Hand-over after the visit to the regional education authority

They are tendering for a modular robot arm kit for schools: driven joints and a gripper that pupils from eight years up snap together, program and take apart again. Sample kits are measured against these figures before the award. They expect 5,000 kits a year.

**How it is used**
- Pupils build it without tools, and leave out or swap joints. No cable may hang outside.
- It is driven from a phone or tablet over its own WiFi, because the school networks are closed to it.
- Pupils also teach it by leading it by hand, pressing down on the gripper with up to 5 N. It must not come apart or leave the table.
- It works anywhere on a smooth laminate table top, not only at the edge, and leaves no marks.

**What it must do**
- Carry 50 g at full reach.
- Reach at least 270 mm from its upright axis at shoulder height.
- Pick 30 mm blocks off the table 90 mm from that axis, with the gripper pointing straight down.
- Open to at least 55 mm.
- Turn its arm joints at 120° a second under load.

**Limits**
- At most 750 g assembled, and 600 mm tall when straight up.
- Its foot, with anything that sticks out from it, stays inside a 100 mm circle.

**Power and connections**
- One 45-minute lesson without a mains lead, then recharged within three hours.
- The schools keep their 8.4 V chargers: barrel plug 5.5 x 2.1 mm, 12 mm long.
- Their sensors have three-pin plugs at 2.54 mm pitch. One port is enough.

**Surroundings**
- Classrooms at 10 to 35 °C, with dust and sticky fingers but no water.
- Toy safety to EN 71-1 and EN IEC 62115.

How it is made, and by whom, is open.

The designer's answer:

**What a level arm asks for**

The worst pose is the arm stretched out level. I allow 710 g in all, with about 90 g in each of the four links beyond the shoulder, centred 45, 117, 195 and 260 mm out. The payload hangs at 301 mm. The shoulder then carries (0.09 x 0.617 + 0.05 x 0.301) x 9.81 = 0.69 N m. A hand pressing with 5 N adds 1.5 N m, so the structure must bear 2.2 N m.

**Five axes from two kinds of joint**

To set distance, height and tilt of the gripper, the arm needs three parallel hinges. With two, the gripper can't point straight down at every distance. A turning waist and a roll at the hand complete it: five axes and a grip.

That makes three identical swing modules, two identical twist modules, a controller, a base and a gripper. The swing pivots are 72 mm apart. With the shoulder 226 mm above the table and level, and the hand straight down, the open jaws touch the table 104 mm out. Each swing joint goes ±90° and each twist joint ±150°. The shoulder leans both ways, so the waist needs no full turn.

**Staying on the table**

The base is 85 mm across. Level and loaded, the arm tips about its rim, 42 mm from the axis. Holding it takes about 9 N without a hand on it and 2.2 / 0.042 - 12.5 = 40 N with one, where 12.5 N is the weight and the hand. Ballast would need 0.9 kg for the first case alone, which breaks the mass limit. A clamp needs a table edge.

A suction disc remains. A lever lifts its middle by 1.8 mm while the rim presses its edge down. I expect about 67 N, which is 16.5 kPa over the 72 mm circle inside the sealing land. The lever's cam rests 2 mm past centre, so suction keeps it shut.

A foot of 75 mm would be too close: the same vacuum over its 62 mm gives 67 x (62 / 72)² = 50 N, against 2.2 / 0.037 - 12.5 = 47 N. The lever is 48 mm long, so that its open end stands 3 mm past the rim and a finger gets under it. The larger disc makes it stiffer, and whether a pupil can close it has to be tested.

**A joint that an eight-year-old can close**

Screws need tools, and a plug-and-socket pair would fix which way round each module goes. I choose a coupling with like ends. Two claws on each side hook behind the other side's metal plate in a 30° turn, and 1.5° ramps draw plate against plate. A sprung button with a 15° wedge stops it turning back.

At 2.2 N m, two hooks pull about 22 mm from the opposite edge of the plate, about 50 N each. A hook is 1.6 mm thick and 7 mm wide at its root, with the load 1.1 mm out: 50 x 1.1 x 6 / (7 x 1.6²) = 18 MPa, against about 40 MPa for ABS. The notch at its root and the ramps' preload come on top and have to be worked out.

Base and rotors have no button and take a module either way round. The price is that a rotor wouldn't lock on another rotor, or on the base. Such a pair could twist open and drop the arm, so each of these faces has a peg on its axis, 1 mm proud: moulded on the base, and a brass pin soldered to the contact board on a rotor. Two pegs meet with the plates still 2 mm apart, before the hooks can catch, while a face with a button has 1.5 mm of room there.

**Swing: the servo across, the yoke astride**

The shoulder needs 0.69 N m. The bought servo of 32 x 20 x 27 mm gives 0.8 N m rated and 1.6 N m at its current limit. The smaller one in the twist modules gives 0.5 N m, too little here. Elbow and wrist need less, but use the same module.

The servo lies across the body and drives one cheek of a yoke through a keyed glass-filled nylon horn. An arm on one side only would hang 21 mm off the module's middle, with all its tilt on the servo's output. The second cheek turns on a hollow acetal idler, and the wires pass through it.

At 2.2 N m, each of the horn's four keys presses on the ABS cheek with 2.2 / 0.00655 / 4 = 84 N, or 26 MPa over 1.9 x 1.7 mm.

**Twist: torque from the servo, tilt on a bearing**

If the rotor sat straight on the servo's spline, 3 mm of engagement would have to take 2.2 N m of tilt, a couple of over 700 N. So the acetal rotor runs in a thin 20 x 27 x 4 mm ball bearing. A greased land under its flange, at about 17 mm radius, shares the tilt: 2.2 / 0.0285 = 77 N. The horn floats on the spline and passes only torque. Lugs stop the rotor at ±155°.

**Grip**

One micro servo turns one jaw, and gear sectors mirror the motion to the other. At the rated 0.2 N m, each jaw presses with 0.1 / 0.052 = 1.9 N. At a friction of 0.3 the two hold 1.15 N, against 0.49 N of payload. Lugs in the covers stop the jaws 5° past open, before a hand can spread the sectors out of mesh.

**Power and wires out of sight**

Two lithium cells, 7.4 V and 750 mAh, sit in the controller behind blind slots, so nothing can be pushed into them. A WiFi module on the back of the main board makes the arm's own network, with its antenna 13 mm from the battery. Plus, ground and one data line run from the controller through every module above it, and cross the couplings between them on sprung pins and contact rings.

In the swing module the lead climbs a groove in the left cheek. In the twist module it lies in a two-turn spiral that winds and unwinds. All servos at their limits draw 4.7 A. The plugs are rated 5 A and the coupling pins 6 A a pole, and the rail latches off at 6 A.

**Moulds for 5,000 kits**

At this volume the plastic pieces are injection-moulded in their colours, so nothing is painted. Shells are ABS with 2 mm walls and mostly 0.5 to 1° of draft. Rotors, idlers, jaw pivots, lock buttons and the base's lever are acetal, which slides well, and the horns and the lift stem are glass-filled nylon. Openings under the hooks let the core form them without slides.

One end cap serves controller and twist modules, four to a kit. The coupling plates, 14 to a kit, are die-cast zinc, nickel-plated, because hooks and wedges rub on them. Servos, bearings, battery, WiFi module, switches, connectors, pins and screws are bought.

**Putting it together, and opening it again**

A coupling with a button takes spring, button, contact board, plate and two screws. Board and battery slide into the controller on rails, and the lower cap closes it. In a twist module the bearing goes in from below and the rotor from above, then horn, lead and servo deck. In a swing module the lead goes through the left bore before the servo. Then come yoke, hubs and rings, the foot with its board, and last the lenses.

To change the battery, a technician prises out four plugs, undoes four screws, takes off the lower cap, prises off the power button and slides out board and battery together, because the battery's plug sits high on the board's back.

**Check against the brief**

- 5,000 a year: met. The commonest moulding, 16 screw plugs a kit, makes 80,000 shots, within one steel mould's life.
- No tools, no outside cables: met by twist couplings and inner leads; whether a child is strong enough is to be tested. Swapping joints: met, except that a rotor can't join another rotor or the base; the pegs keep it off both, and the buyer is still to be asked.
- Own WiFi: the module is on the main board; its range, so near battery and servos, is to be tested.
- 50 g at full reach: met, 0.69 N m against 0.8 N m rated.
- Reach 270 mm: met, 305 mm with the jaws open.
- Table pick at 90 mm: met. With its open tips on the table and the hand straight down, the arm covers about 80 to 104 mm. The long reach exists only higher up.
- Opening 55 mm: met, 61 mm at the narrowest place between the blades.
- 120° a second: missed on a low battery. The loaded shoulder makes 180 x (1 - 0.69 / 2.4) = 128° at 7.4 V, but too little below about 7.1 V, so its servo needs a faster motor.
- 5 N by hand: the couplings' hooks await the sum with notch and preload. The suction has 67 N expected against 40 N; to be tested, with marks on the table. How hard the servos' gears turn by hand has to be measured on a sample.
- 750 g: estimated at 710 g, 20 g of it leads; to be tested on the scales.
- 600 mm: met, 535 mm with the jaws closed.
- 100 mm circle: met, 97 mm over the swinging lever.
- 45 minutes: to be tested. It allows under 1.0 A on average, with the pack charged only to 8.2 V, while all servos at rated torque draw 2.3 A. If a lesson takes more, the pack must grow.
- Three hours' charge: 750 / 400 = 1.9 h at 0.4 A, plus the tail; to be tested.
- Charger plug: met, 12.2 mm of depth for its 12 mm. Sensor plug: not shown. The pitch fits, but the pins are drawn 1.2 mm thick, where 0.64 mm is usual; the header must suit the schools' plugs.
- 10 to 35 °C, dust and toy safety: to be tested. Seams are lapped, not sealed. Yoke and body, 8 mm apart, close to 3 mm in swinging and may pinch, so that gap has to be checked first.

There are three more weak spots. There are no brakes, because the joints must turn by hand, so the arm sags when switched off. A child's hand may be under it, so the servos of the swing and twist modules short their motors when the power goes. Stalled at 2.4 N m and turning 180° a second unloaded, the shoulder's servo then lets the level, loaded arm sink at about 0.69 / 2.4 x 180 = 52° a second, less what friction takes. The servos' maker has to build this in, which may cost more, and the arm can't be released before a sample has shown how slowly it sinks. There is no separate emergency button; the power button cuts all drives. The lead's groove leaves the left cheek only about 1.6 mm thick round its pivot ring; the stress there under a hand's 5 N must be calculated before the mould is cut.

design.py (build123d, millimetres) builds the pieces and their assembly, and ends with product, the parts list, where each made piece names the folder of its shop programs. Its other words: bodies: what moves as one, the first standing still; joins: how the copies of a body hold; joints: a tree, each at 0 in the pose drawn; stops: copies that meet at the end of a range; couples: gears, screws, belts and cables; followers: pushed along until they touch; springs: their two ends; cables: drawn only; order: each copy with the way it comes from, and how far; show: about six seconds of the product at work; stands: false if it is held, hung or bolted down; mounted: what a wall, door or bench holds; yearly: how many are made in a year; spec: the ratings, loads, sizes and flows of such a product; drives: what moves each axis; tools: tool points with their payload. Part 1 of 3:

FILE: design.py
"""Modular robot arm: suction base, controller, twist, three swing modules, twist and gripper."""

import math
from functools import cache

from build123d import *


# The chain, from one coupling's mating plane to the next
BASE_H, CONTROLLER_L, TWIST_L = 47, 77, 60
PIVOT, YOKE_L = 42, 30  # foot to pivot, pivot to head of a swing module
SWING_POSE = (-39, 70, 80)  # shoulder, elbow, wrist; plus leans toward -y
SWING_RANGE, TWIST_RANGE, JAW_RANGE = 90, 150, 35  # the controller's limits

# Mouldings
WALL, DRAFT, BOSS_DRAFT, PLAY, PRESS, PIN_PRESS = 2, 0.6, 0.8, 0.1, 0.04, 0.03
CRUSH, CRUSH_D, LEAD_IN = 0.1, 0.8, 0.3  # height and width of the ribs in press fits; chamfer
LAP, LAP_WALL = 1.5, 0.95  # the lap joint of two shells
SIDE, CORNER = 47, 10  # section of controller and twist module
SHOULDER = ((0, 0), (0.3, 0.4), (0.6, 0.76), (0.8, 0.93), (1, 1))  # share of height and of width, from neck to flat

# Screws: shank, pilot hole, clearance hole, head
SCREW, PILOT, CLEAR, HEAD, SCREW_L, SHORT_L, LONG_L = 2, 1.6, 2.2, 3.8, 8, 6, 10
SMALL, SMALL_PILOT, SMALL_CLEAR, SMALL_HEAD = 1.7, 1.35, 1.9, 3.2
BOSS = 4.4

# Genderless twist-lock coupling: z = 0 is the mating plane, the module lies below it
GAP, NECK = 2.5, 35
CLAW_IN, CLAW_OUT, CLAW_FROM, CLAW_TO = 14.4, 16.5, 42, 86
KEY_FROM, KEY_TO = 12, 78  # the claw beside a lock button is longer: half a turn round, two such claws meet, and the modules don't go together
HOOK_IN, HOOK_TO, HOOK_ROOT, LOCK_TURN, CLAW_LEAD_IN = 12.3, 70, 0.3, 30, 0.8
PLATE_R, PLATE_RIM, PLATE_BORE, PLATE_LEAD_IN = 12, 14.35, 16.4, 0.25
LUG, RAMP, BITE = 0.8, 1.5, 0.03  # hooks and lugs meet on a ramp of this angle, which draws them this tight
PLATE_SCREWS, PLATE_BOSS_END = ((0, 11.4), (0, -11.4)), 9.3
PLATE_SINK = 0.3  # the screws' heads lie this far under the mating plane, clear of the other plate and its screws
CONTACT_D, CONTACT_T, LEAD_HOLE, CONTACT_SOCKET = 18, 1, 15.6, (2.4, 0, 180)
CONTACT_PEG_D, CONTACT_PEG_R, CONTACT_PEGS = 1.4, 9.1, (150, 305)  # unevenly set, so that the board fits one way
CONTACT_RINGS, CONTACT_ANGLE = (2.4, 4.6, 6.8), 45  # data, plus, ground
STOP_D, STOP_PROUD = 2, 1  # pegs on the axis of base and rotors: two of them meet before the hooks catch
LOCK_X, LOCK_D, LOCK_TOP, LOCK_BOSS, LOCK_BOSS_TOP = 17.6, 5.4, 0.6, 8.4, -4.2
LOCK_LOW, BLADE_LOW, LOCK_TRAVEL, LOCK_WALL = -9, -5.1, 1.8, 0.95
THUMB_W, THUMB_END, THUMB_LOW, THUMB_T = 4.4, 23.5, -2.3, 1.1  # the button's ledge, which a fingertip reaches past the next module's rim
NOSE_IN, NOSE_BACK, NOSE_TOP, NOSE_TOE = 12.15, 1.1, 1.3, 10.75
TOE_PLAY = 0.6  # the button is gated on the end of its toe, which slides on nothing
WEDGE, WEDGE_SPARE = 15, 0.6  # the nose's flank wedges the other plate against the hooks, and can rise this much more to take up scatter
LOCK_SPRING_D, LOCK_SPRING_WIRE, LOCK_SPRING_COILS, LOCK_SPRING_L, LOCK_SPRING_FREE = 3.2, 0.4, 11, 9.5, 13.4
LOCK_FLOOR, TOE_TOP = LOCK_LOW - LOCK_TRAVEL, -GAP - WEDGE_SPARE

# End cap of controller and twist module
SEAM, CAP_FULL = 14.5, 11.5
CORNERS = [(x, y) for x in (16.5, -16.5) for y in (16.5, -16.5)]
WELL_D, WELL_OUT, WELL_END, WELL_FLOOR = 4.5, 6.8, 26.5, 1.5  # screw wells
PLUG_TOP, PLUG_SLOPE, PLUG_FULL, PLUG_L, PLUG_D = -5.9, 33, -7.5, 4.5, 4.44
STOP_Y, STOP_END = 8.8, 16  # ribs on which battery or joint board stands

# Bus servos: length, width, height, axis from the end, collar, spline, teeth, its height, its screw
SERVO = dict(long=32, wide=20, high=27, axis=9.5, collar=1.6, spline=5.9, teeth=25, reach=3.5, screw=2.5)
TWIST_SERVO = dict(SERVO, long=28.5, wide=16, axis=8)
MICRO = dict(long=23.3, wide=12.1, high=24.4, axis=6, collar=0.8, spline=4.8, teeth=20, reach=3.5, screw=2)
COLLAR_D, SERVO_SCREWS, SERVO_LEAD, SOCKET_DEEP = 9, ((8.5, 5.5), (8.5, -5.5)), (6, -4.6), 3

# Joint board and its three bus sockets (x, y, heading of the mouth)
BOARD_L, BOARD_W, BOARD_T = 34, 24, 1
BOARD_HOLES, BOARD_NOTCH, BOARD_CORNER, TEACH_X = ((12.5, 6.5), (12.5, -6.5)), (3, 15.6), (14.8, 8), 14
FOOT_SOCKET, SERVO_SOCKET, HEAD_SOCKET = (-7.5, -5.6, 180), (-7.5, 5.6, 180), (0, 0, 0)
SOCKET_L, SOCKET_W, SOCKET_H, SOCKET_PITCH, BUS_PLUG = 6.4, 7.6, 1.9, 1.7, (4.8, 5.8)
LEAD_D, LEAD_PITCH, LEAD_BEND = 1.1, 1.15, 3.4

# Twist module
TWIST_FULL, RIM_D, RIM_Z, TEACH_Z, TEACH_D = 48, 40, 58, 47, 6.5
TEACH_GRIP, TEACH_DEEP = 1.5, 18.5
BEARING_BORE, BEARING_OUT, BEARING_W, BEARING_Z = 20, 27, 4, 46
HOUSING_END, HOUSING_STEP, HOUSING_D, HOUSING_TOP_D, SEAT_SHOULDER = 45.2, 50.3, 31, 36.4, 1.2
THRUST_IN, THRUST_GAP = 15.9, 0.05  # the greased land under the rotor's flange, which takes the arm's tilt with the bearing
STOP_LUG_IN, STOP_LUG_Z, STOP_LUG_ANGLE = 13.9, 52.2, 25  # a lug on rotor and shell: they meet at 155 degrees each way
DECK_Z, DECK_T, DECK_SCREWS, TWIST_BOARD_X = 40.7, 1.6, ((0, 17.4), (0, -17.4)), -16.9
ROTOR_HORN_T, ROTOR_SCREWS, ROTOR_BOSS, ROTOR_SPIGOT, DRUM_D = 1.6, ((0, 7.2), (0, -7.2)), 4.2, 2.5, 9.8
RISER_R, RISER_ANGLE, SPIRAL_R, SPIRAL_TURNS = 5.9, 180, 11.6, 2  # the lead lies in a spiral round the drum, then rises through the rotor

# Swing module: sections of the body are width, depth, corner radius, height
SWING_DEEP, SWING_SEAM, SWING_TOP, SWING_EDGE = 33.6, 10, 54.5, 5
SWING_STEP = ((46.7, 33.1, 9.8, 20.5), (45.6, 32.9, 9.2, 22.2), (42.6, 32.7, 7.2, 23.8), (39.9, 32.4, 5.6, 25.4), (39, 32, 5.2, 27.5))
SWING_NOSE = (38.5, 28.8, 5.2)
SWING_ROOM = ((43, 29.6, 8, 9.9), (42.7, 29.1, 7.8, 19.5), (35, 28.1, 3.3, 26.5), (34.5, 25, 3.2, 52.5))
SKIRT_END, SKIRT_T, SERVO_FACE, LAMP_SEAT, LAMP_WINDOW, SWING_BOARD_Z = 17.5, 1.3, 14.6, 21.1, 3.2, 12
LAMP_PRESS = 0.09  # a lens's seat is too short for crush ribs, so it is tight all round
LEFT_PAD, LEFT_PAD_Y = 19.3, -7.4  # the shell is thicker where a third screw lies under the left lens
SEAT_RIBS = ((3.1, 4.5), (6.7, 8.3))  # under the servo, on both sides of each of its screws
SIDE_Z, SIDE_SCREW_Y, LAMP_Y, LAMP_D, LAMP_TOP, VENT, VENT_SIDE = 14, 5, -10.3, 4, 22.8, (-9.5, -2.5), 3
YOKE_W, YOKE_DEEP, YOKE_CORNER, YOKE_FULL, BRIDGE, ARCH = 46.4, 33.8, 7, 17, 20.2, 7
CHEEK_R, CHEEK_IN, CHEEK_SEAT = 14.5, 20, 21.7
YOKE_ROOM, YOKE_COVER_T, YOKE_COVER_PLAY, GROOVE_W, TIE_X = (35, 30, 7), 1.4, 0.15, 4.2, -12
GROOVE_FLOOR, TONGUE_T, SPIGOT = -21.05, 0.95, 0.6
TONGUE = ((-19.87, 15.2), (-19.85, 16.2), (-18.6, 19.3), (-15.6, 21.6))  # back of the tongue that hides the lead
RING_D, RING_BORE, RING_TOP, CAP_D = 19, 14, 24.3, 9.5
HUB_ROOT, HUB_TIP, HUB_KEY, HUB_FLANGE, HUB_BORE, HUB_TOP = 11.2, 7.5, 3, 16.4, 7.6, 23.3
HORN_D, IDLER_D, IDLER_END = 9.4, 11, 17

# Gripper
HAND_W, HAND_H, HAND_FRONT, HAND_CORNER = 49, 35, 46.5, 8
HAND_SEAM = GAP + HAND_CORNER
JAW_SLOT, COVER_T, SPACER_END, POST_D = 3, 1.9, 9.6, 7.2
COVER_SCREWS = ((0, 42.6), (10.4, 6.5), (-10.4, 6.5))
COVER_BORE, COVER_FLOOR, STUD_D, STRIP_L, STRIP_W, TRIM_H = 4.2, 1.7, 6.2, 27, 5.5, 1.1
JAW_X, JAW_Z, JAW_ARM, JAW_TEETH, JAW_MODULE = 12, 22, 2.5, 24, 1  # pivots and sectors
JAW_OUTSIDE = ((20.6, 18), (25, 29.5), (26.1, 39.5), (21.2, 49.3))
JAW_INSIDE = ((18.5, 18.8), (22.9, 30.3), (23.9, 39.3), (19.4, 48.2))
JAW_WEB = ((24.6, 40), (19, 30), (9, 25.3), (-4, 11))
JAW_NOTCH_W, JAW_NOTCH_DEEP, JAW_LAND = 17, 4.5, 1
JAW_STOP_IN, JAW_STOP_OUT, JAW_STOP_FROM, JAW_STOP_TO = 9.4, 13.5, 274, 290  # lugs on the covers, about the pivots
JAW_STOP_PLAY, JAW_SPARE = 0.4, 5  # a step in each hub meets its lug this many degrees past open, with the sectors still in mesh
JAW_KEY, JAW_SQUARE, JOURNAL, MICRO_FACE, HAND_BOARD = 7.25, 7.1, 7, 9.7, (-17, 0, 26.5)

# Controller
MIDDLE = CONTROLLER_L / 2
POWER_Z, POWER_D, POWER_GRIP, CHARGE_Z, CHARGE_D = 44, 8.5, 2, 31, 6.6
PORT_X, PORT_Z, PORT_W, PORT_H, PORT_PITCH = -4.6, 45.8, 5.4, 8, 2.54
WINDOW_D, WINDOWS, VENT_W, VENT_H, VENTS = 2.4, (5, -5), 2.2, 3.6, (-4, 0, 4)
RECESS_W, RECESS_H, RECESS_Z, RECESS_DEEP, RECESS_SLOT = 13, 10.5, 54, 0.9, (4, 8)
DIMPLE_D, DIMPLE_Z, SCORE_X, SCORE_W, SCORE_DEEP, SCORE_END = 2.2, 33.5, 2.5, 0.6, 0.3, 60
VENT_FLOOR = 22.1  # the slots are blind, so that nothing can be pushed into the battery
MAIN_L, MAIN_W, MAIN_T, MAIN_X, MAIN_RAIL = 42, 44.6, 1.6, 6.5, 20
MAIN_SOCKETS = ((-11, -17.5, 270), (0, 17.5, 90), (-12, 17.5, 90))  # on the board's back: lower coupling, upper coupling, battery
RADIO, RADIO_SEAT = (13.2, 16.6, 2.4), (10, -21.8, 180)  # also on the back, with its antenna at the board's lower edge
BATTERY, BATTERY_X, BATTERY_PAD, BATTERY_PAD_CORNER = (14.4, 25.6, 44.8), -12.5, (36, 20, 2), 2  # the pack in its wrap, and the foam that lets it swell

# Charge socket, for a 5.5 x 2.1 plug with the long barrel, 12 mm, which reaches through the wall
CHARGE_PIN = 2.0  # centre pin
CHARGE_MOUTH = 6.4  # opening for the plug
CHARGE_WIDE = 9  # body width
CHARGE_HIGH = 11  # height of the front block
CHARGE_BLOCK = 3.5  # length of the front block
CHARGE_LEN = 14.5  # body length
CHARGE_FRONT = 13.7  # from the origin to the front face
CHARGE_AXIS = 6.5  # the plug's axis above the board
CHARGE_DEEP = 9.5  # depth that the plug enters
CHARGE_SLEEVE = 6  # from the origin forward to the sleeve's terminal
CHARGE_SIDE = [4.7, 3]  # the switch's terminal: sideways, forward
CHARGE_TAB = [2.4, 0.4, 3.5]  # terminals: width, thickness, length below the board

# Suction base
DISC_D, DISC_T, LIFT = 85, 2, 1.8
CONE = ((42.5, 2), (42.4, 5.5), (32, 11), (25.5, 44.5))
CONE_ROOM, CONE_EDGE = ((40.5, 2), (40.4, 4.3), (30.1, 9.7), (23.8, 42.5)), 7
SLOT_W, SLOT_LOW, SLOT_HIGH, SLOT_X = 14, 11.7, 43.3, 19
LEVER_L, LEVER_W, LEVER_T, LEVER_UP, LEVER_SWING = 48, 10, 3, 30, 45
LEVER_ROOT, LEVER_TAPER = 4.8, (20, 37)  # thickness inside the cone, and where it runs out
LEVER_Z, LEVER_DROP, LEVER_PIN, LEVER_PIN_RIDGES = 27.5, 3.5, 2.5, 2.6  # the pin, and how far under it the arm passes
CAM_HIGH, CAM_CREST_R = 12, 1
STEM_W, STEM_T, STEM_HEAD, STEM_SEAT = 7, 3.6, 20, 7.4
BASE_SPRING_D, BASE_SPRING_WIRE, BASE_SPRING_COILS, BASE_SPRING_FREE = 10, 0.8, 3, 12
DOME_R, DOME_GRIP, DOME_PORT = 40.2, 6.5, 2.9
CAM_DECK = LEVER_Z - CAM_HIGH
BASE_SPRING_L = CAM_DECK - WALL - STEM_SEAT

CUT = Mode.SUBTRACT
RIGHT, LEFT = Plane.YZ, Plane((0, 0, 0), (0, 1, 0), (-1, 0, 0))  # planes that look along +x and -x
BACK, FRONT = Plane((0, 0, 0), (-1, 0, 0), (0, 1, 0)), Plane.XZ  # and along +y and -y
BELOW = Plane((0, 0, 0), (1, 0, 0), (0, 0, -1))  # and along -z
FLIP = Rot(0, 180, 0)  # from a module's frame to the frame of the coupling at its foot, and from one coupling to its mate


# ---------------------------------------------------------------- features


def polar(radius, angle):
    return radius * math.cos(math.radians(angle)), radius * math.sin(math.radians(angle))


def lean(height, angle=DRAFT):
    return abs(height) * math.tan(math.radians(angle))


def turned(angle):
    return Plane.XY.rotated((0, 0, angle))


def section(wide, deep, radius, z):
    with BuildSketch(Plane.XY.offset(z)) as sketch:
        RectangleRounded(wide, deep, radius)
    return sketch.sketch


def stack(rows, mode=Mode.ADD, grow=0, smooth=False):
    """A loft through rounded rectangles: width, depth, corner radius, height."""
    loft([section(w + 2 * grow, d + 2 * grow, r + grow, z) for w, d, r, z in rows], ruled=not smooth, mode=mode)


def shoulder(wide, deep, radius, z_full, neck, z_neck):
    """The taper from a module's section to its round neck."""
    start, end = (neck, neck, neck / 2 - 0.2), (wide, deep, radius)
    stack([(*(a + (b - a) * t for a, b in zip(start, end)), z_neck + (z_full - z_neck) * f) for f, t in SHOULDER], smooth=True)


def drafted(figure, z0, z1, mode=Mode.ADD, on=Plane.XY, angle=DRAFT):
    """A prism of what figure() draws, full size at z0 and narrower toward z1."""
    root = Plane(on.offset(z0).origin, z_dir=on.z_dir * math.copysign(1, z1 - z0))
    with BuildSketch(on.offset(z0)) as sketch:
        figure()
    with BuildPart() as prism:
        extrude(sketch.sketch, abs(z1 - z0), dir=root.z_dir)
        if angle:
            draft(prism.faces() - prism.faces().filter_by(root), root, angle)
    add(prism.part, mode=mode)


def rounded(wide, deep, radius, z0, z1, grow=0, mode=Mode.ADD, angle=DRAFT):
    drafted(lambda: RectangleRounded(wide + 2 * grow, deep + 2 * grow, radius + grow), z0, z1, mode, angle=angle)


def oblong(x0, x1, y0, y1, mode=Mode.ADD):
    with Locations(((x0 + x1) / 2, (y0 + y1) / 2)):
        Rectangle(abs(x1 - x0), abs(y1 - y0), mode=mode)


def rib(x0, x1, y0, y1, z0, z1, mode=Mode.ADD, on=Plane.XY, angle=DRAFT):
    drafted(lambda: oblong(x0, x1, y0, y1), z0, z1, mode, on, angle)


def block(x0, x1, y0, y1, z0, z1, mode=Mode.ADD, on=Plane.XY):
    with Locations(on.location * Pos((x0 + x1) / 2, (y0 + y1) / 2, (z0 + z1) / 2)):
        Box(abs(x1 - x0), abs(y1 - y0), abs(z1 - z0), mode=mode)


def peg(d, z0, z1, spots=((0, 0),), mode=Mode.ADD, on=Plane.XY, angle=0):
    """Round bosses, of diameter d at z0; with an angle they narrow toward z1."""
    radii = (d / 2, d / 2 - lean(z1 - z0, angle))[:: 1 if z1 > z0 else -1]
    with Locations(*[on.location * Pos(x, y, (z0 + z1) / 2) for x, y in spots]):
        if angle:
            Cone(*radii, abs(z1 - z0), mode=mode)
        else:
            Cylinder(d / 2, abs(z1 - z0), mode=mode)


def bore(d, z0, z1, spots=((0, 0),), on=Plane.XY, angle=0):
    peg(d, z0, z1, spots, CUT, on, angle)


def pilot(z0, z1, spots):
    """Cored holes for the 2 mm screws, which enter at z0."""
    bore(PILOT + lean(z1 - z0, BOSS_DRAFT), z0, z1, spots, angle=BOSS_DRAFT)
    bore(PILOT + 2 * LEAD_IN, z0, z0 + math.copysign(2 * LEAD_IN, z1 - z0), spots, angle=45)


def crush_ribs(d, z0, z1, count, side=1, at=(0, 0)):
    """Ribs on a plug of diameter d, or with side -1 in a socket, that take up the scatter of a press fit."""
    radius = d / 2 + side * (CRUSH - CRUSH_D / 2)
    peg(CRUSH_D, z0, z1, [polar(radius, (k + 0.5) * 360 / count) for k in range(count)], on=Plane((*at, 0)))


def countersink(head, clear, z, deep, spots, on=Plane.XY):
    """Holes for 90 degree heads that lie flush at z."""
    bore(clear, z, z - deep, spots, on)
    bore(head + 0.6, z + 0.3, z - (head - clear) / 2, spots, on, 45)


def lathe(points, mode=Mode.ADD, rounds=()):
    """A profile of (radius, z) turned about z; rounds: (point, radius)."""
    with BuildSketch(Plane.XZ) as profile:
        Polygon(*points, align=None)
        for point, radius in rounds:
            fillet(profile.vertices().sort_by_distance((*point, 0))[0], radius)
    revolve(profile.sketch, Axis.Z, mode=mode)


def sector(r0, r1, a0, a1, mode=Mode.ADD):
    with BuildLine() as rim:
        for r in (r0, r1):
            ThreePointArc(polar(r, a0), polar(r, (a0 + a1) / 2), polar(r, a1))
        for a in (a0, a1):
            Line(polar(r0, a), polar(r1, a))
    make_face(rim.edges(), mode=mode)


def spline(servo, z0, z1, mode=Mode.ADD):
    """The serrations of a servo's output."""
    count = 2 * servo["teeth"]
    with BuildSketch(Plane.XY.offset(z0)) as star:
        Polygon(*[polar(servo["spline"] / 2 - 0.25 * (k % 2), 360 * k / count) for k in range(count)], align=None)
    extrude(star.sketch, z1 - z0, dir=(0, 0, 1), mode=mode)


def rail(figure, z0, z1):
    """A guide along z, with a lead-in at its end z1."""
    with BuildPart() as guide:
        drafted(figure, z0, z1)
        chamfer(guide.edges().group_by(Axis.Z)[-1], LEAD_IN)
    add(guide.part)


def wedge_y(z):
    """The flank of the lock button's nose, and of the other plate, at this height."""
    return -NOSE_BACK - (NOSE_TOP - z) * math.tan(math.radians(WEDGE))


def thumb(grow=0):
    """The lock button's ledge seen from above."""
    with Locations(((LOCK_X + THUMB_END) / 2, 0)):
        SlotOverall(THUMB_END - LOCK_X + 2 * grow, THUMB_W + 2 * grow)


def claw_outline(start, end):
    """A claw seen from above, with its hook."""
    arcs = [(CLAW_OUT, start, end), (CLAW_IN, end, HOOK_TO), (HOOK_IN, HOOK_TO, CLAW_FROM)]
    if start < CLAW_FROM:
        arcs.append((CLAW_IN, CLAW_FROM, start))
    with BuildLine() as rim:
        for (r, a0, a1), (next_r, _, _) in zip(arcs, arcs[1:] + arcs[:1]):
            ThreePointArc(polar(r, a0), polar(r, (a0 + a1) / 2), polar(r, a1))
            Line(polar(r, a1), polar(next_r, a1))
    make_face(rim.edges())


def outermost(edges):
    return max(edges, key=lambda edge: math.hypot((edge @ 0.5).X, (edge @ 0.5).Y))


def claw(top, angle, start=CLAW_FROM, end=CLAW_TO):
    with BuildPart() as post:
        drafted(lambda: claw_outline(start, end), top - GAP - 0.2, top + GAP - PLAY, on=turned(angle), angle=BOSS_DRAFT)
        crown = post.edges().group_by(Axis.Z)[-1]
        chamfer(crown - [outermost(crown)], CLAW_LEAD_IN)
    add(post.part)


def ramp(z):
    """The plane of a hook's underside, which rises toward its leading end."""
    return Plane(Pos(0, 0, z) * Rot(0, 0, (CLAW_FROM + HOOK_TO) / 2) * Rot(RAMP, 0, 0))


def hook_windows(top=0, mode=CUT):
    """The openings under the hooks, through which the mould forms them."""
    with BuildPart() as window:
        drafted(lambda: sector(HOOK_IN - 0.3, CLAW_IN + 0.25, CLAW_FROM - 2, HOOK_TO + 1.5), top - GAP - WALL - 0.2, top + GAP)
        split(bisect_by=ramp(top + LUG), keep=Keep.BOTTOM)
        fillet(outermost(window.faces().sort_by(Axis.Z)[-1].edges()), HOOK_ROOT)
    add([window.part, window.part.rotate(Axis.Z, 180)], mode=mode)


def lock_boss(top=0, foot=9):
    """The swelling of the taper round the lock button."""
    peg(LOCK_BOSS + 0.2, top - foot, top + LOCK_BOSS_TOP, [(LOCK_X, 0)], angle=1)


def lock_pocket(top):
    """The guide of the lock button's stem, the slot for its blade, and the pip that centres its spring."""
    face, floor, slot_floor, spot = top - GAP, top + LOCK_FLOOR, top + BLADE_LOW - LOCK_TRAVEL - PLAY, [(LOCK_X, 0)]
    x0, y0, y1 = NOSE_TOE - TOE_PLAY, wedge_y(-WEDGE_SPARE) - PLAY, NOSE_BACK + PLAY
    peg(LOCK_D + 2 * (PLAY + LOCK_WALL), face - 1.9, floor - 0.9, spot, angle=DRAFT)
    rib(x0 - LOCK_WALL, LOCK_X, y0 - LOCK_WALL, y1 + LOCK_WALL, face - 1.9, slot_floor - 0.9)
    bore(LOCK_D + 2 * PLAY, face, floor, spot, angle=DRAFT)
    rib(x0, LOCK_X, y0, y1, face, slot_floor, CUT)
    drafted(lambda: thumb(0.2), face, top + LOCK_BOSS_TOP, CUT)
    peg(LOCK_SPRING_D - 2 * LOCK_SPRING_WIRE - 0.2, floor, floor + 1.5, spot, angle=8)


def contact_pegs():
    return [polar(CONTACT_PEG_R, angle) for angle in CONTACT_PEGS]


def coupling(top=0, boss_end=PLATE_BOSS_END, lock=True, wired=True):
    """Claws, screw bosses and button pocket on a module's end face; without boss_end the screws pass through.
    Base and rotors have no button and no long claw, so they take a module either way round, and its button locks it."""
    face = top - GAP
    claw(top, 0, *((KEY_FROM, KEY_TO) if lock else ()))
    claw(top, 180)
    hook_windows(top)
    if boss_end:
        peg(BOSS, face - 1, top - boss_end, PLATE_SCREWS, angle=BOSS_DRAFT)
        pilot(face, top - boss_end, PLATE_SCREWS)
    else:
        bore(CLEAR, face, face - WALL, PLATE_SCREWS)
    if lock:
        lock_pocket(top)
    if wired:
        bore(LEAD_HOLE, face, face - WALL)
        peg(CONTACT_PEG_D, face, face + CONTACT_T - PLAY, contact_pegs(), angle=8)


def corner_ties(z0, z1, wide):
    """Webs from the four corner screws out to the wall."""
    for angle in (45, 135, 225, 315):
        rib(math.hypot(*CORNERS[0]), SIDE * 0.62, -wide / 2, wide / 2, z0, z1, on=turned(angle))


def rebate(wide, deep, radius, z0, z1):
    """The room for the other shell's lip."""
    rounded(wide, deep, radius, z0, z1, -LAP_WALL, CUT, 0)


def lip(wide, deep, radius, z0, z1):
    start = z1 - math.copysign(LEAD_IN, z1 - z0)
    stack([(wide, deep, radius, z0), (wide, deep, radius, start), (wide - 2 * LEAD_IN, deep - 2 * LEAD_IN, radius, z1)], grow=-LAP_WALL - PLAY)


# ---------------------------------------------------------------- coupling


def hook_rooms(mode):
    """Where the other side's hooks lie under the plate's lugs, each against the end of its room."""
    with BuildPart() as room:
        with BuildSketch():
            sector(HOOK_IN - 0.2, CLAW_OUT, CLAW_FROM - 2, HOOK_TO - 0.2)
        extrude(amount=GAP)
        split(bisect_by=ramp(LUG + BITE), keep=Keep.TOP)
        with Locations(Rot(0, 0, CLAW_FROM - 1) * Pos(HOOK_IN - 0.15, 0, LUG - 0.25) * Rot(12, 0, 0)):  # lead-in
            Box(3, 1.6, 1, align=(Align.MIN, Align.CENTER, Align.MIN))
    add([FLIP * room.part, FLIP * room.part.rotate(Axis.Z, 180)], mode=mode)


@cache
def make_coupling_plate():
    with BuildPart() as plate:
        with BuildSketch(Plane.XY.offset(-GAP)):
            for half in (0, 180):
                sector(PLATE_R - 1, PLATE_RIM, half, half + CLAW_FROM - 3)
                sector(PLATE_R - 1, PLATE_RIM, half + HOOK_TO + 2, half + 180 - CLAW_FROM + 1)
            Rectangle(NECK, 2 * NOSE_BACK, mode=CUT)  # the faces that the lock buttons' backs slide on
            Circle(PLATE_R)
            Circle(PLATE_BORE / 2, mode=CUT)
        extrude(amount=GAP)
        chamfer(plate.faces().sort_by(Axis.Z)[-1].outer_wire().edges(), PLATE_LEAD_IN)
        for half in (0, 180):  # and those that their flanks wedge against
            with BuildSketch(Plane(Rot(0, 0, half) * RIGHT.offset(PLATE_R).location)):
                Polygon((0, -NOSE_TOP), (NOSE_BACK, -NOSE_TOP), (-wedge_y(0), 0), (0, 0), align=None)
            extrude(amount=PLATE_RIM - PLATE_R + 1, mode=CUT)
        hook_rooms(CUT)
        bore(CONTACT_D + 2 * PLAY, -GAP, CONTACT_T + PLAY - GAP)  # the contact board lies free under the plate
        bore(CONTACT_PEG_D + 0.4, -GAP, CONTACT_T + PLAY - GAP, contact_pegs())
        countersink(HEAD + 2 * PLATE_SINK, CLEAR, 0, GAP, PLATE_SCREWS)
    return plate.part


@cache
def make_contact_board():
    with BuildPart() as board:
        with BuildSketch():
            Circle(CONTACT_D / 2)
            with Locations(*contact_pegs()):
                Circle(CONTACT_PEG_D / 2 + PLAY, mode=CUT)
        extrude(amount=CONTACT_T)
    return board.part


@cache
def make_contact_strip():
    """Three spring pins, at their working height."""
    with BuildPart() as strip:
        block(CONTACT_RINGS[0] - 1, CONTACT_RINGS[-1] + 1, -1.1, 1.1, 0, 1.3)
        peg(1, 0, 2 * (GAP - CONTACT_T), [(r, 0) for r in CONTACT_RINGS])
        chamfer(strip.edges().group_by(Axis.Z)[-1], 0.25)
    return strip.part


@cache
def make_stop_peg():
    """Stands on a rotor's contact board, and keeps the rotor off another rotor and off the base."""
    with BuildPart() as pin:
        peg(STOP_D, 0, GAP - CONTACT_T + STOP_PROUD)
        chamfer(pin.edges().sort_by(Axis.Z)[-1], 0.2)
    return pin.part


@cache
def make_lock_button():
    """Drawn wedged home. Without a mate it rises until its toe meets its own plate."""
    spot, flank = [(LOCK_X, 0)], wedge_y(-WEDGE_SPARE)
    with BuildPart() as button:
        rib(NOSE_TOE, LOCK_X, flank - 0.03, NOSE_BACK + 0.02, TOE_TOP, BLADE_LOW)
        with BuildSketch(RIGHT.offset(NOSE_IN)):
            back = NOSE_BACK + 0.02
            Polygon((back, TOE_TOP), (back - lean(NOSE_TOP - TOE_TOP), NOSE_TOP), (wedge_y(NOSE_TOP), NOSE_TOP), (flank, -WEDGE_SPARE), (flank - 0.03, TOE_TOP), align=None)
        extrude(amount=LOCK_X - NOSE_IN)
        peg(LOCK_D, TOE_TOP, LOCK_TOP, spot, angle=DRAFT)
        peg(LOCK_D, TOE_TOP, LOCK_LOW, spot, angle=DRAFT)
        chamfer(button.edges().sort_by(Axis.Z)[0], 0.2)
        drafted(thumb, THUMB_LOW, LOCK_TOP)
        with BuildSketch(FRONT):  # the head, which falls toward the ledge's end
            Polygon((CLAW_IN, LOCK_TOP), (LOCK_X + 1.6, LOCK_TOP), (THUMB_END, THUMB_LOW + THUMB_T), (THUMB_END, GAP), (CLAW_IN, GAP), align=None)
        extrude(amount=LOCK_D, both=True, mode=CUT)
        bore(LOCK_SPRING_D + 0.4, LOCK_LOW, LOCK_FLOOR + LOCK_SPRING_L, spot, angle=DRAFT)
    return button.part


def coil(outer, wire, length):
    with BuildPart() as spring:
        peg(outer, 0, length)
        bore(outer - 2 * wire, 0, length)
    return spring.part


@cache
def make_lock_spring():
    return coil(LOCK_SPRING_D, LOCK_SPRING_WIRE, LOCK_SPRING_L)


# ---------------------------------------------------------------- end cap


@cache
def make_end_cap():
    inner = (SIDE - 2 * WALL, SIDE - 2 * WALL, CORNER - WALL)
    neck, edge = (NECK - WALL, NECK - WALL, NECK / 2 - 1.2), (CONTROLLER_L - MAIN_W) / 2
    room = [(*neck, -GAP - WALL), (inner[0] - 0.15, inner[1] - 0.15, inner[2], -CAP_FULL - 0.2), (*inner, -SEAM - LAP)]
    with BuildPart() as wall:
        taper = lean(SEAM - CAP_FULL, 1)
        shoulder(SIDE - 2 * taper, SIDE - 2 * taper, CORNER - taper, -CAP_FULL, NECK, -GAP)
        rounded(SIDE, SIDE, CORNER, -SEAM, -CAP_FULL, angle=1)
        lip(SIDE, SIDE, CORNER, -SEAM, -SEAM - LAP)
        lock_boss()
        stack(room, CUT)
    with BuildPart() as cap:
        peg(WELL_OUT, -GAP, -WELL_END, CORNERS, angle=BOSS_DRAFT)
        corner_ties(-GAP, -SEAM, BOSS)
        for sx, sy in ((1, 1), (1, -1), (-1, 1), (-1, -1)):
            rib(sx * 12.2, sx * SIDE / 2, sy * (STOP_Y - 0.7), sy * (STOP_Y + 0.7), -GAP, -STOP_END)
            rib(sx * (MAIN_X - 1.7), sx * (MAIN_X + MAIN_T + 1.7), sy * 18.3, sy * 19.8, -GAP, -edge - 2)  # forks for the main board
        for sx in (1, -1):  # their slots, with a lead-in
            with BuildSketch(FRONT):
                half = [(MAIN_T / 2 + PLAY, -edge), (MAIN_T / 2 + 2 * PLAY, -edge - 1.2), (MAIN_T / 2 + 0.8, -edge - 2)]
                middle = sx * (MAIN_X + MAIN_T / 2)
                Polygon(*[(middle + x, z) for x, z in half], *[(middle - x, z) for x, z in half[::-1]], align=None)
            extrude(amount=SIDE / 2, both=True, mode=CUT)
        rib(LOCK_X, SIDE / 2, -LOCK_D / 2, LOCK_D / 2, -GAP, LOCK_FLOOR - 0.9)  # ties the button's pocket to the wall
        stack([(*neck, -GAP - WALL + 0.5), *room[1:], (*inner, -WELL_END)], Mode.INTERSECT, 0.5)
        add(wall.part)
        coupling()
        bore(WELL_D, -GAP, WELL_FLOOR - WELL_END, CORNERS, angle=DRAFT)
        bore(CLEAR, WELL_FLOOR - WELL_END, -WELL_END, CORNERS)
    return cap.part


@cache
def make_screw_plug():
    """Lies flush with the cap's taper, which falls toward +x."""
    low = PLUG_TOP - PLUG_L
    with BuildPart() as plug:
        peg(PLUG_D, PLUG_FULL, -GAP)
        peg(PLUG_D, PLUG_FULL, low, angle=DRAFT)
        with Locations(Pos(0, 0, PLUG_TOP) * Rot(0, PLUG_SLOPE, 0)):
            Box(10, 10, 10, align=(Align.CENTER, Align.CENTER, Align.MIN), mode=CUT)
        chamfer(plug.edges().sort_by(Axis.Z)[0], 0.3)
        crush_ribs(PLUG_D, PLUG_FULL, PLUG_FULL - 1.2, 3)
        bore(2, low, low + 2.4)
    return plug.part


# ---------------------------------------------------------------- controller


def vents(mode):
    """The slots, the dimple and the recess in the controller's -x face."""
    outside = SIDE / 2 + 4
    block(-RECESS_W / 2, RECESS_W / 2, -RECESS_Z - RECESS_H / 2, -RECESS_Z + RECESS_H / 2, SIDE / 2 - RECESS_DEEP, outside, mode, LEFT)
    for y, z, high in [*((y, MIDDLE, VENT_H) for y in VENTS), (RECESS_SLOT[0], RECESS_Z, RECESS_SLOT[1])]:
        block(y - VENT_W / 2, y + VENT_W / 2, -z - high / 2, -z + high / 2, VENT_FLOOR, outside, mode, LEFT)
    peg(DIMPLE_D, SIDE / 2 - 0.4, outside, [(0, -DIMPLE_Z)], mode, LEFT)


def scores(mode):
    """The two lines that run up from the power button."""
    for x in (SCORE_X, -SCORE_X):
        block(x - SCORE_W / 2, x + SCORE_W / 2, POWER_Z, SCORE_END, SIDE / 2 - SCORE_DEEP, SIDE / 2 + 4, mode, BACK)


@cache
def make_controller_shell():
    end, boss_end, swell = CONTROLLER_L - SEAM, CONTROLLER_L - WELL_END, lean(MIDDLE - SEAM)
    with BuildPart() as wall:
        rounded(SIDE, SIDE, CORNER, MIDDLE, end, swell)
        rounded(SIDE, SIDE, CORNER, end, MIDDLE, -WALL, CUT)
        rebate(SIDE, SIDE, CORNER, end - LAP - PLAY, end)
    with BuildPart() as shell:
        peg(BOSS, MIDDLE, boss_end, CORNERS, angle=BOSS_DRAFT)
        corner_ties(MIDDLE, boss_end, 1.4)
        side, stop, rail_end = BATTERY[1] / 2 + 0.2, BATTERY_X + BATTERY[0] / 2, MIDDLE + MAIN_W / 2 - 2.5
        for s in (1, -1):  # rails for the battery, and behind the main board
            rail(lambda: (oblong(-SIDE / 2, stop + 1.2, s * side, s * (side + 1.8)), oblong(stop, stop + 1.2, s * (side - 3), s * (side + 1))), MIDDLE, boss_end - 1)
            rail(lambda: oblong(MAIN_X + MAIN_T + PLAY, MAIN_X + MAIN_T + 1.6, s * MAIN_RAIL, s * SIDE / 2), MIDDLE, rail_end)
        rail(lambda: oblong(MAIN_X - 1.6, MAIN_X - PLAY, -MAIN_RAIL, -SIDE / 2), MIDDLE, rail_end)  # and before it
        rounded(SIDE, SIDE, CORNER, end, MIDDLE, 0.5 - WALL, Mode.INTERSECT)
        add(wall.part)
        pilot(boss_end, boss_end - SCREW_L, CORNERS)
        mirror(about=Plane.XY.offset(MIDDLE))
        rail(lambda: oblong(MAIN_X - 1.6, MAIN_X - PLAY, MAIN_RAIL, SIDE / 2 - 1), MIDDLE, rail_end)  # this one starts above the charge socket
        inside, outside = SIDE / 2 - WALL - 0.5, SIDE / 2 + 1
        bore(POWER_D + 0.4, inside, outside, [(0, POWER_Z)], BACK)
        bore(CHARGE_D, inside, outside, [(0, CHARGE_Z)], BACK)
        block(PORT_X - PORT_W / 2, PORT_X + PORT_W / 2, PORT_Z - PORT_H / 2, PORT_Z + PORT_H / 2, inside, outside, CUT, FRONT)
        bore(WINDOW_D, inside, outside, [(y, MIDDLE) for y in WINDOWS], RIGHT)
        vents(CUT)
        scores(CUT)
    return shell.part


CHARGE_SPOT = (CHARGE_FRONT - MAIN_L / 2, CHARGE_Z - MIDDLE)


@cache
def make_main_board():
    with BuildPart() as board:
        with BuildSketch():
            RectangleRounded(MAIN_L, MAIN_W, 1)
            x, y = CHARGE_SPOT  # plated slots for the charge socket
            with Locations((x, y), (x - CHARGE_SLEEVE, y)):
                SlotOverall(3, 1, rotation=90, mode=CUT)
            with Locations((x - CHARGE_SIDE[1], y - CHARGE_SIDE[0])):
                SlotOverall(3, 1, mode=CUT)
        extrude(amount=MAIN_T)
    return board.part


@cache
def make_radio():
    """A WiFi module: its antenna lies bare at y = 0, the rest under a can."""
    wide, long, high = RADIO
    with BuildPart() as radio:
        block(-wide / 2, wide / 2, 0, long, 0, 0.8)
        block(0.6 - wide / 2, wide / 2 - 0.6, 5.4, long - 0.6, 0, high)
    return radio.part


@cache
def make_battery():
    with BuildPart() as pack:
        Box(*BATTERY)
        fillet(pack.edges().filter_by(Axis.Z), 1.2)
    return pack.part


@cache
def make_battery_pad():
    """Self-adhesive foam."""
    with BuildPart() as pad:
        with BuildSketch():
            RectangleRounded(*BATTERY_PAD[:2], BATTERY_PAD_CORNER)
        extrude(amount=BATTERY_PAD[2])
    return pad.part


def make_charge_body():
    back = CHARGE_LEN - CHARGE_FRONT
    with BuildPart() as body:
        with Locations((0, CHARGE_BLOCK / 2 - CHARGE_FRONT, CHARGE_HIGH / 2)):
            Box(CHARGE_WIDE, CHARGE_BLOCK, CHARGE_HIGH)
        with Locations((0, back, CHARGE_AXIS / 2)):
            Box(CHARGE_WIDE, CHARGE_LEN - 1, CHARGE_AXIS, align=(Align.CENTER, Align.MAX, Align.CENTER))
        with Locations(Location((0, back, CHARGE_AXIS), (90, 0, 0))):
            Cylinder(0.9 * (CHARGE_HIGH - CHARGE_AXIS), CHARGE_LEN - 1, align=(Align.CENTER, Align.CENTER, Align.MIN))  # round back
        with Locations(Location((0, -CHARGE_FRONT, CHARGE_AXIS), (90, 0, 0))):
            Cylinder(CHARGE_MOUTH / 2, CHARGE_DEEP, align=(Align.CENTER, Align.CENTER, Align.MAX), mode=Mode.SUBTRACT)
        side, ahead = CHARGE_SIDE
        with Locations((side, -ahead, 0)):
            Box(2 * CHARGE_TAB[1], CHARGE_TAB[0], 2 * CHARGE_TAB[2], mode=Mode.SUBTRACT)  # room for the switch's terminal
    return body.part


def make_charge_metal():
    wide, thick, long = CHARGE_TAB
    side, ahead = CHARGE_SIDE
    with BuildPart() as metal:
        with Locations(Location((0, CHARGE_DEEP - CHARGE_FRONT, CHARGE_AXIS), (90, 0, 0))):
            Cylinder(CHARGE_PIN / 2, CHARGE_DEEP - 1, align=(Align.CENTER, Align.CENTER, Align.MIN))
            fillet(metal.edges().group_by(Axis.Y)[0], 0.3 * CHARGE_PIN)
        with Locations((0, 0, -long / 2), (0, -CHARGE_SLEEVE, -long / 2)):
            Box(wide, thick, long)
        with Locations((side, -ahead, 0)):
            Box(thick, wide, 2 * long)
    return metal.part


@cache
def make_power_switch():
    with BuildPart() as switch:
        block(5.5, 14, -4, 4, 0, MAIN_X + 3.5)
        bore(2.7, 5.5, 9, [(0, MAIN_X)], RIGHT)
    return switch.part


@cache
def make_power_plunger():
    with BuildPart() as plunger:
        peg(2.5, 0.2, 7.5, [(0, MAIN_X)], on=RIGHT)
    return plunger.part


@cache
def make_power_button():
    """z = 0 is the tip of the switch's plunger."""
    with BuildPart() as button:
        peg(POWER_D, -POWER_GRIP, 3.7, angle=DRAFT)
        fillet(button.edges().sort_by(Axis.Z)[-1], 0.8)
        bore(POWER_D - 2, -POWER_GRIP, 2.2, angle=DRAFT)
        peg(4.4, 2.3, -POWER_GRIP, angle=DRAFT)
        bore(2.5 - PIN_PRESS, -POWER_GRIP, 0)
        crush_ribs(2.5, 0.4 - POWER_GRIP, 0, 3, -1)
        bore(1.6, 0, 2.2)
    return button.part


@cache
def make_sensor_port():
    with BuildPart() as port:
        block(-6, 0, -4.6, 4.6, 0, MAIN_X - PORT_X + 3.2)
        block(-3.5, 0, -3.8, 3.8, MAIN_X - PORT_X - 2.4, MAIN_X - PORT_X + 2.4, CUT)
        block(-1.3, 0, -4.6, 4.6, 0, 1.9, CUT)  # it stands on a shorter foot
        add(make_port_pins(), mode=CUT)
    return port.part


@cache
def make_port_pins():
    with BuildPart() as pins:
        for d, tip in ((1.2, 0), (1.6, -4.3)):
            peg(d, -5, tip, [(k * PORT_PITCH, MAIN_X - PORT_X) for k in (-1, 0, 1)], on=RIGHT)
    return pins.part


# ---------------------------------------------------------------- servos and joint board


def servo_case(servo):
    """The output's axis is z, the top face is z = 0, the long end points to +x."""
    mid = servo["long"] / 2 - servo["axis"]
    with BuildPart() as case:
        with BuildSketch():
            with Locations((mid, 0)):
                RectangleRounded(servo["long"], servo["wide"], 1.2)
        extrude(amount=-servo["high"])
        for share in (0.3, 0.85):  # seams between gear cover, middle and floor
            with BuildSketch(Plane.XY.offset(-share * servo["high"])):
                with Locations((mid, 0)):
                    Rectangle(servo["long"] + 1, servo["wide"] + 1)
                    RectangleRounded(servo["long"] - 0.5, servo["wide"] - 0.5, 1, mode=CUT)
            extrude(amount=0.3, mode=CUT)
        peg(COLLAR_D, 0, servo["collar"])
        bore(servo["spline"] + 0.2, servo["collar"], -4)
        if servo is not MICRO:
            bore(PILOT, 0, -7.5, SERVO_SCREWS)
    return case.part


def servo_output(servo):
    top = servo["collar"] + servo["reach"]
    with BuildPart() as output:
        peg(servo["spline"] + 0.1, -4, servo["collar"])
        spline(servo, servo["collar"], top)
        bore(servo["screw"], top, top - 6)
    return output.part


@cache
def make_servo_case():
    return servo_case(SERVO)


@cache
def make_servo_output():
    return servo_output(SERVO)


@cache
def make_twist_servo_case():
    return servo_case(TWIST_SERVO)


@cache
def make_twist_servo_output():
    return servo_output(TWIST_SERVO)


@cache
def make_micro_servo_case():
    return servo_case(MICRO)


@cache
def make_micro_servo_output():
    return servo_output(MICRO)


@cache
def make_joint_board():
    with BuildPart() as board:
        with BuildSketch():
            RectangleRounded(BOARD_L, BOARD_W, 2)
            with Locations((-BOARD_L / 2, 0)):
                RectangleRounded(2 * BOARD_NOTCH[0], BOARD_NOTCH[1], 1, mode=CUT)  # for the foot's lead, or the gripper's lock button
            with Locations(BOARD_CORNER):
                RectangleRounded(6, 6, 0.6, align=Align.MIN, mode=CUT)  # for the boss of a swing module's left screw
            with Locations(*BOARD_HOLES):
                Circle(SMALL_CLEAR / 2, mode=CUT)
        extrude(amount=BOARD_T)
    return board.part


@cache
def make_bus_socket():
    """Three poles, with its keyed plug in it. The plug is pressed in from above, and its lead leaves toward +x."""
    long, wide = BUS_PLUG
    with BuildPart() as socket:
        block(-SOCKET_L / 2, SOCKET_L / 2, -SOCKET_W / 2, SOCKET_W / 2, 0, SOCKET_H - 0.4)
        block(SOCKET_L / 2 - long, SOCKET_L / 2, -wide / 2, wide / 2, 0, SOCKET_H)
        block(-SOCKET_L / 2 + 0.6, 0, 0.6, 2, 0, SOCKET_H)  # the key
    return socket.part


@cache
def make_lead_tie():
    """Drawn shut round three cores that run along z."""
    with BuildPart() as tie:
        with BuildSketch():
            SlotOverall(3 * LEAD_PITCH + 1.5, LEAD_PITCH + 1.5)
            SlotOverall(3 * LEAD_PITCH + 0.1, LEAD_PITCH + 0.1, mode=CUT)
        extrude(amount=0.9, both=True)
        block(-4.2, -1.9, -0.2, 2, -1.3, 1.3)
    return tie.part


@cache
def make_teach_switch():
    with BuildPart() as switch:
        block(-2.25, 2.25, -2.25, 2.25, 0, 1.8)
        bore(2.6, 1.8, 0.7)
    return switch.part


@cache
def make_teach_plunger():
    with BuildPart() as plunger:
        peg(2.4, 1, 3.8)
    return plunger.part


@cache
def make_teach_button():
    """z = 0 is the tip of the switch's plunger."""
    with BuildPart() as button:
        peg(TEACH_D, -TEACH_GRIP, 5, angle=DRAFT)
        fillet(button.edges().sort_by(Axis.Z)[-1], 1)
        bore(2.4 - PIN_PRESS, -TEACH_GRIP, 0)
        crush_ribs(2.4, 0.4 - TEACH_GRIP, 0, 3, -1)
        bore(1.6, 0, 3.2)
    return button.part


# ---------------------------------------------------------------- twist module


@cache
def make_twist_shell():
    taper = lean(TWIST_FULL - SEAM)
    full, flange = SIDE - 2 * taper, TWIST_L - GAP - WALL - 0.2
    room = [(SIDE - 2 * WALL, SIDE - 2 * WALL, CORNER - WALL, SEAM), (full - 2 * WALL, full - 2 * WALL, CORNER - WALL - taper, TWIST_FULL - 1), (RIM_D - 1, RIM_D - 1, 15, flange - 1.8)]
    with BuildPart() as wall:
        rounded(SIDE, SIDE, CORNER, SEAM, TWIST_FULL)
        shoulder(full, full, CORNER - taper, TWIST_FULL, RIM_D, RIM_Z)
        stack(room, CUT)
        rebate(SIDE, SIDE, CORNER, SEAM, SEAM + LAP + PLAY)
    with BuildPart() as shell:
        peg(BOSS + 0.2, flange, WELL_END, CORNERS, angle=BOSS_DRAFT)
        corner_ties(flange, WELL_END + SCREW_L + 3, 1.6)
        for s in (1, -1):  # webs for the deck's screws, and guides for the joint board
            rib(-1.2, 1.2, s * (HOUSING_D / 2 - 1), s * SIDE / 2, flange, HOUSING_END)
            rib(-SIDE / 2, TWIST_BOARD_X + 2.6, s * (BOARD_W / 2 - 1), s * (BOARD_W / 2 + 3), flange, 34)
        rib(TWIST_BOARD_X - 0.3, TWIST_BOARD_X + BOARD_T + 0.3, -BOARD_W / 2 - 0.3, BOARD_W / 2 + 0.3, 34, STOP_END + BOARD_L + PLAY, CUT)
        stack([*room[:2], (*room[2][:3], flange - 1.3)], Mode.INTERSECT, 0.5)
        add(wall.part)
        peg(HOUSING_TOP_D, flange - 1, HOUSING_STEP, angle=2)
        peg(HOUSING_D, HOUSING_STEP, HOUSING_END, angle=1)
        peg(BOSS, flange - 1, DECK_Z, DECK_SCREWS, angle=BOSS_DRAFT)
        seat, r, land = BEARING_Z + BEARING_W, (BEARING_OUT - PRESS) / 2, TWIST_L - GAP - WALL - THRUST_GAP
        top = [(0, RIM_Z), (NECK / 2 + 0.4, RIM_Z), (NECK / 2 + 0.35, land), (THRUST_IN + 0.05, land), (THRUST_IN, STOP_LUG_Z), (STOP_LUG_IN, STOP_LUG_Z), (STOP_LUG_IN, seat + SEAT_SHOULDER)]
        lathe([*top, (r - 1.05, seat + SEAT_SHOULDER), (r - 1, seat), (r, seat), (r, seat - 2.8), (r + 0.2, HOUSING_END), (0, HOUSING_END)], CUT)
        drafted(lambda: sector(STOP_LUG_IN, THRUST_IN + 0.5, 180 - STOP_LUG_ANGLE / 2, 180 + STOP_LUG_ANGLE / 2), STOP_LUG_Z, flange)
        crush_ribs(2 * r, seat - 2.8, seat, 12, -1)
        pilot(DECK_Z, DECK_Z + SCREW_L, DECK_SCREWS)
        pilot(WELL_END, WELL_END + SCREW_L, CORNERS)
        bore(TEACH_D + 0.4, TEACH_DEEP, SIDE, [(0, -TEACH_Z)], LEFT)
    return shell.part


@cache
def make_servo_deck():
    """Carries the servo, houses the lead's spiral, and holds the bearing's outer ring up against its shoulder."""
    under, r, step = DECK_Z - DECK_T, BEARING_OUT / 2, HOUSING_END - PLAY
    with BuildPart() as deck:
        with BuildSketch(Plane.XY.offset(under)):
            SlotCenterPoint((0, 0), DECK_SCREWS[0], 6.4)
        extrude(amount=DECK_T)
        rim = [(r + 0.6, under), (r + 0.5, step), (r - 0.08, step), (r - 0.08, BEARING_Z - 0.2), (r - 0.25, BEARING_Z), (r - 1, BEARING_Z), (r - 1.1, DECK_Z)]
        lathe([(0, under), *rim, (0, DECK_Z)])
        drafted(lambda: sector(r - 2, r + 1.5, 140, 198), BEARING_Z, DECK_Z, CUT)  # the lead is laid in here
        for s in (1, -1):
            rib(-5, 8, s * (TWIST_SERVO["wide"] / 2 + PLAY), s * (TWIST_SERVO["wide"] / 2 + 1.5), under, under - 4)
        bore(COLLAR_D + 2 * PLAY, DECK_Z, under)
        countersink(HEAD, CLEAR, DECK_Z, DECK_T, SERVO_SCREWS)
        countersink(HEAD, CLEAR, -under, DECK_T, DECK_SCREWS, BELOW)
    return deck.part


ROTOR_END, ROTOR_BOSS_TOP = BEARING_Z + PLAY - TWIST_L, BEARING_Z - ROTOR_HORN_T + SCREW_L + 0.5 - TWIST_L
ROTOR_PLATE_BOSS_END = SCREW_L + 0.5

@cache
def make_rotor():
    seat, r, face = BEARING_Z + BEARING_W - TWIST_L, (BEARING_BORE + PRESS) / 2, -GAP
    with BuildPart() as rotor:
        journal = [(r + 1.2, face - WALL), (r + 1.1, seat), (r, seat), (r, ROTOR_END + 0.4), (r - 0.4, ROTOR_END)]
        lathe([(LEAD_HOLE / 2 + PLAY, face), (NECK / 2, face), (NECK / 2, face - WALL), *journal, (LEAD_HOLE / 2 - PLAY, ROTOR_END)])
        crush_ribs(BEARING_BORE + PRESS, seat, seat - BEARING_W + 0.8, 12)
        drafted(lambda: sector(r + 0.5, THRUST_IN - 0.2, -STOP_LUG_ANGLE / 2, STOP_LUG_ANGLE / 2), face - WALL, STOP_LUG_Z + 0.2 - TWIST_L)
        peg(ROTOR_BOSS, ROTOR_END, ROTOR_BOSS_TOP, ROTOR_SCREWS, angle=BOSS_DRAFT)
        pilot(ROTOR_END, ROTOR_BOSS_TOP, ROTOR_SCREWS)
        coupling(boss_end=ROTOR_PLATE_BOSS_END, lock=False)
        bore(CLEAR, seat, -ROTOR_PLATE_BOSS_END, PLATE_SCREWS, angle=BOSS_DRAFT)  # room under the tips of the plate's screws
    return rotor.part


@cache
def make_rotor_horn():
    """Clamps the bearing's inner ring to the rotor. Its socket floats on the servo's spline, which so takes only torque."""
    under, r, inner = BEARING_Z - ROTOR_HORN_T, BEARING_BORE / 2, LEAD_HOLE / 2 - 0.15
    low, tip = DECK_Z + TWIST_SERVO["reach"] - SOCKET_DEEP, BEARING_Z + ROTOR_SPIGOT
    with BuildPart() as horn:
        flange = [(DRUM_D / 2, under), (r + 2.1, under), (r + 2.1, BEARING_Z - 0.3), (r + 1.1, BEARING_Z - 0.3), (r + 1.1, BEARING_Z)]
        spigot = [(inner, BEARING_Z), (inner - 0.03, tip - LEAD_IN), (inner - LEAD_IN, tip), (inner - 1.5, tip), (inner - 1.55, BEARING_Z)]
        lathe([(0, low), (DRUM_D / 2 - 0.05, low), *flange, *spigot, (0, BEARING_Z)])
        bore(ROTOR_BOSS + 0.06, BEARING_Z, tip, ROTOR_SCREWS)  # the rotor's bosses key it
        spline(TWIST_SERVO, low, under, CUT)
        bore(TWIST_SERVO["spline"] + 0.3, low, low + 0.4, angle=45)
        with BuildSketch(Plane.XY.offset(under)):  # slot for the lead, wide enough for its plug
            sector(DRUM_D / 2 + 0.1, inner + 0.15, RISER_ANGLE - 42, RISER_ANGLE + 42)
        extrude(amount=tip - under, mode=CUT)
        countersink(HEAD, CLEAR, -under, ROTOR_HORN_T, ROTOR_SCREWS, BELOW)
    return horn.part


@cache
def make_bearing_inner():
    with BuildPart() as ring:
        peg(BEARING_BORE + 2.4, 0, BEARING_W)
        bore(BEARING_BORE, 0, BEARING_W)
    return ring.part


@cache
def make_bearing_outer():
    with BuildPart() as ring:
        peg(BEARING_OUT, 0, BEARING_W)
        bore(BEARING_BORE + 2.5, 0, BEARING_W)
        for z in (0, BEARING_W - 0.3):  # the shields lie back from the faces
            bore(BEARING_OUT - 2, z, z + 0.3)
    return ring.part


# ---------------------------------------------------------------- swing module

SWING_SERVO_SCREWS = [(y, PIVOT - x) for x, y in SERVO_SCREWS]
SWING_SIDE_SCREWS = [(y, SIDE_Z) for y in (SIDE_SCREW_Y, -SIDE_SCREW_Y)]
SWING_SERVO_HEAD, SWING_SIDE_HEAD, SWING_LEFT_SCREW = 19.2, 23.3, [(LAMP_Y, -SIDE_Z)]


@cache
def make_swing_shell():
    ceiling = SWING_TOP - WALL
    with BuildPart() as room:
        stack(SWING_ROOM)
        fillet(room.edges().group_by(Axis.Z)[-1], SWING_EDGE - WALL)
        half = SERVO["wide"] / 2
        for s in (1, -1):  # the servo's seat and side guides
            for y0, y1 in SEAT_RIBS:
                rib(SERVO_FACE - 0.08, SIDE / 2, s * y0, s * y1, ceiling + 1, 29, CUT)
            for x in (-6, 6):
                rib(x - 0.8, x + 0.8, s * (half + PLAY), s * SWING_DEEP / 2, ceiling + 1, 24, CUT)
        rib(-SIDE / 2, 0.1 - LEFT_PAD, -SWING_DEEP / 2, LEFT_PAD_Y, 24, SWING_SEAM - 0.2, CUT)
    with BuildPart() as shell:
        stack([SWING_STEP[-1], (*SWING_NOSE, SWING_TOP)])
        fillet(shell.edges().group_by(Axis.Z)[-1], SWING_EDGE)
        stack(SWING_STEP, smooth=True)
        stack([(SIDE, SWING_DEEP, CORNER, SWING_SEAM), SWING_STEP[0]])
        add(room.part, mode=CUT)
        bore(HORN_D + 0.3, SERVO_FACE - 0.2, SIDE, [(0, PIVOT)], RIGHT)
        bore(IDLER_D + 0.3, 16, SIDE, [(0, -PIVOT)], LEFT)
        countersink(HEAD, CLEAR, SWING_SERVO_HEAD, 3, SWING_SERVO_SCREWS, RIGHT)
        countersink(SMALL_HEAD, SMALL_CLEAR, SWING_SIDE_HEAD, 3, SWING_SIDE_SCREWS, RIGHT)
        bore(LAMP_D, 16, SIDE, [(LAMP_Y, SIDE_Z)], RIGHT)
        bore(LAMP_D, LAMP_SEAT, SIDE, SWING_LEFT_SCREW, LEFT)
        countersink(SMALL_HEAD, SMALL_CLEAR, LAMP_SEAT, 3, SWING_LEFT_SCREW, LEFT)
        with BuildSketch(Plane.XY.offset(ceiling)):
            with Locations(VENT):
                RectangleRounded(VENT_SIDE, VENT_SIDE, 0.5)
        extrude(amount=WALL, mode=CUT)
    return shell.part
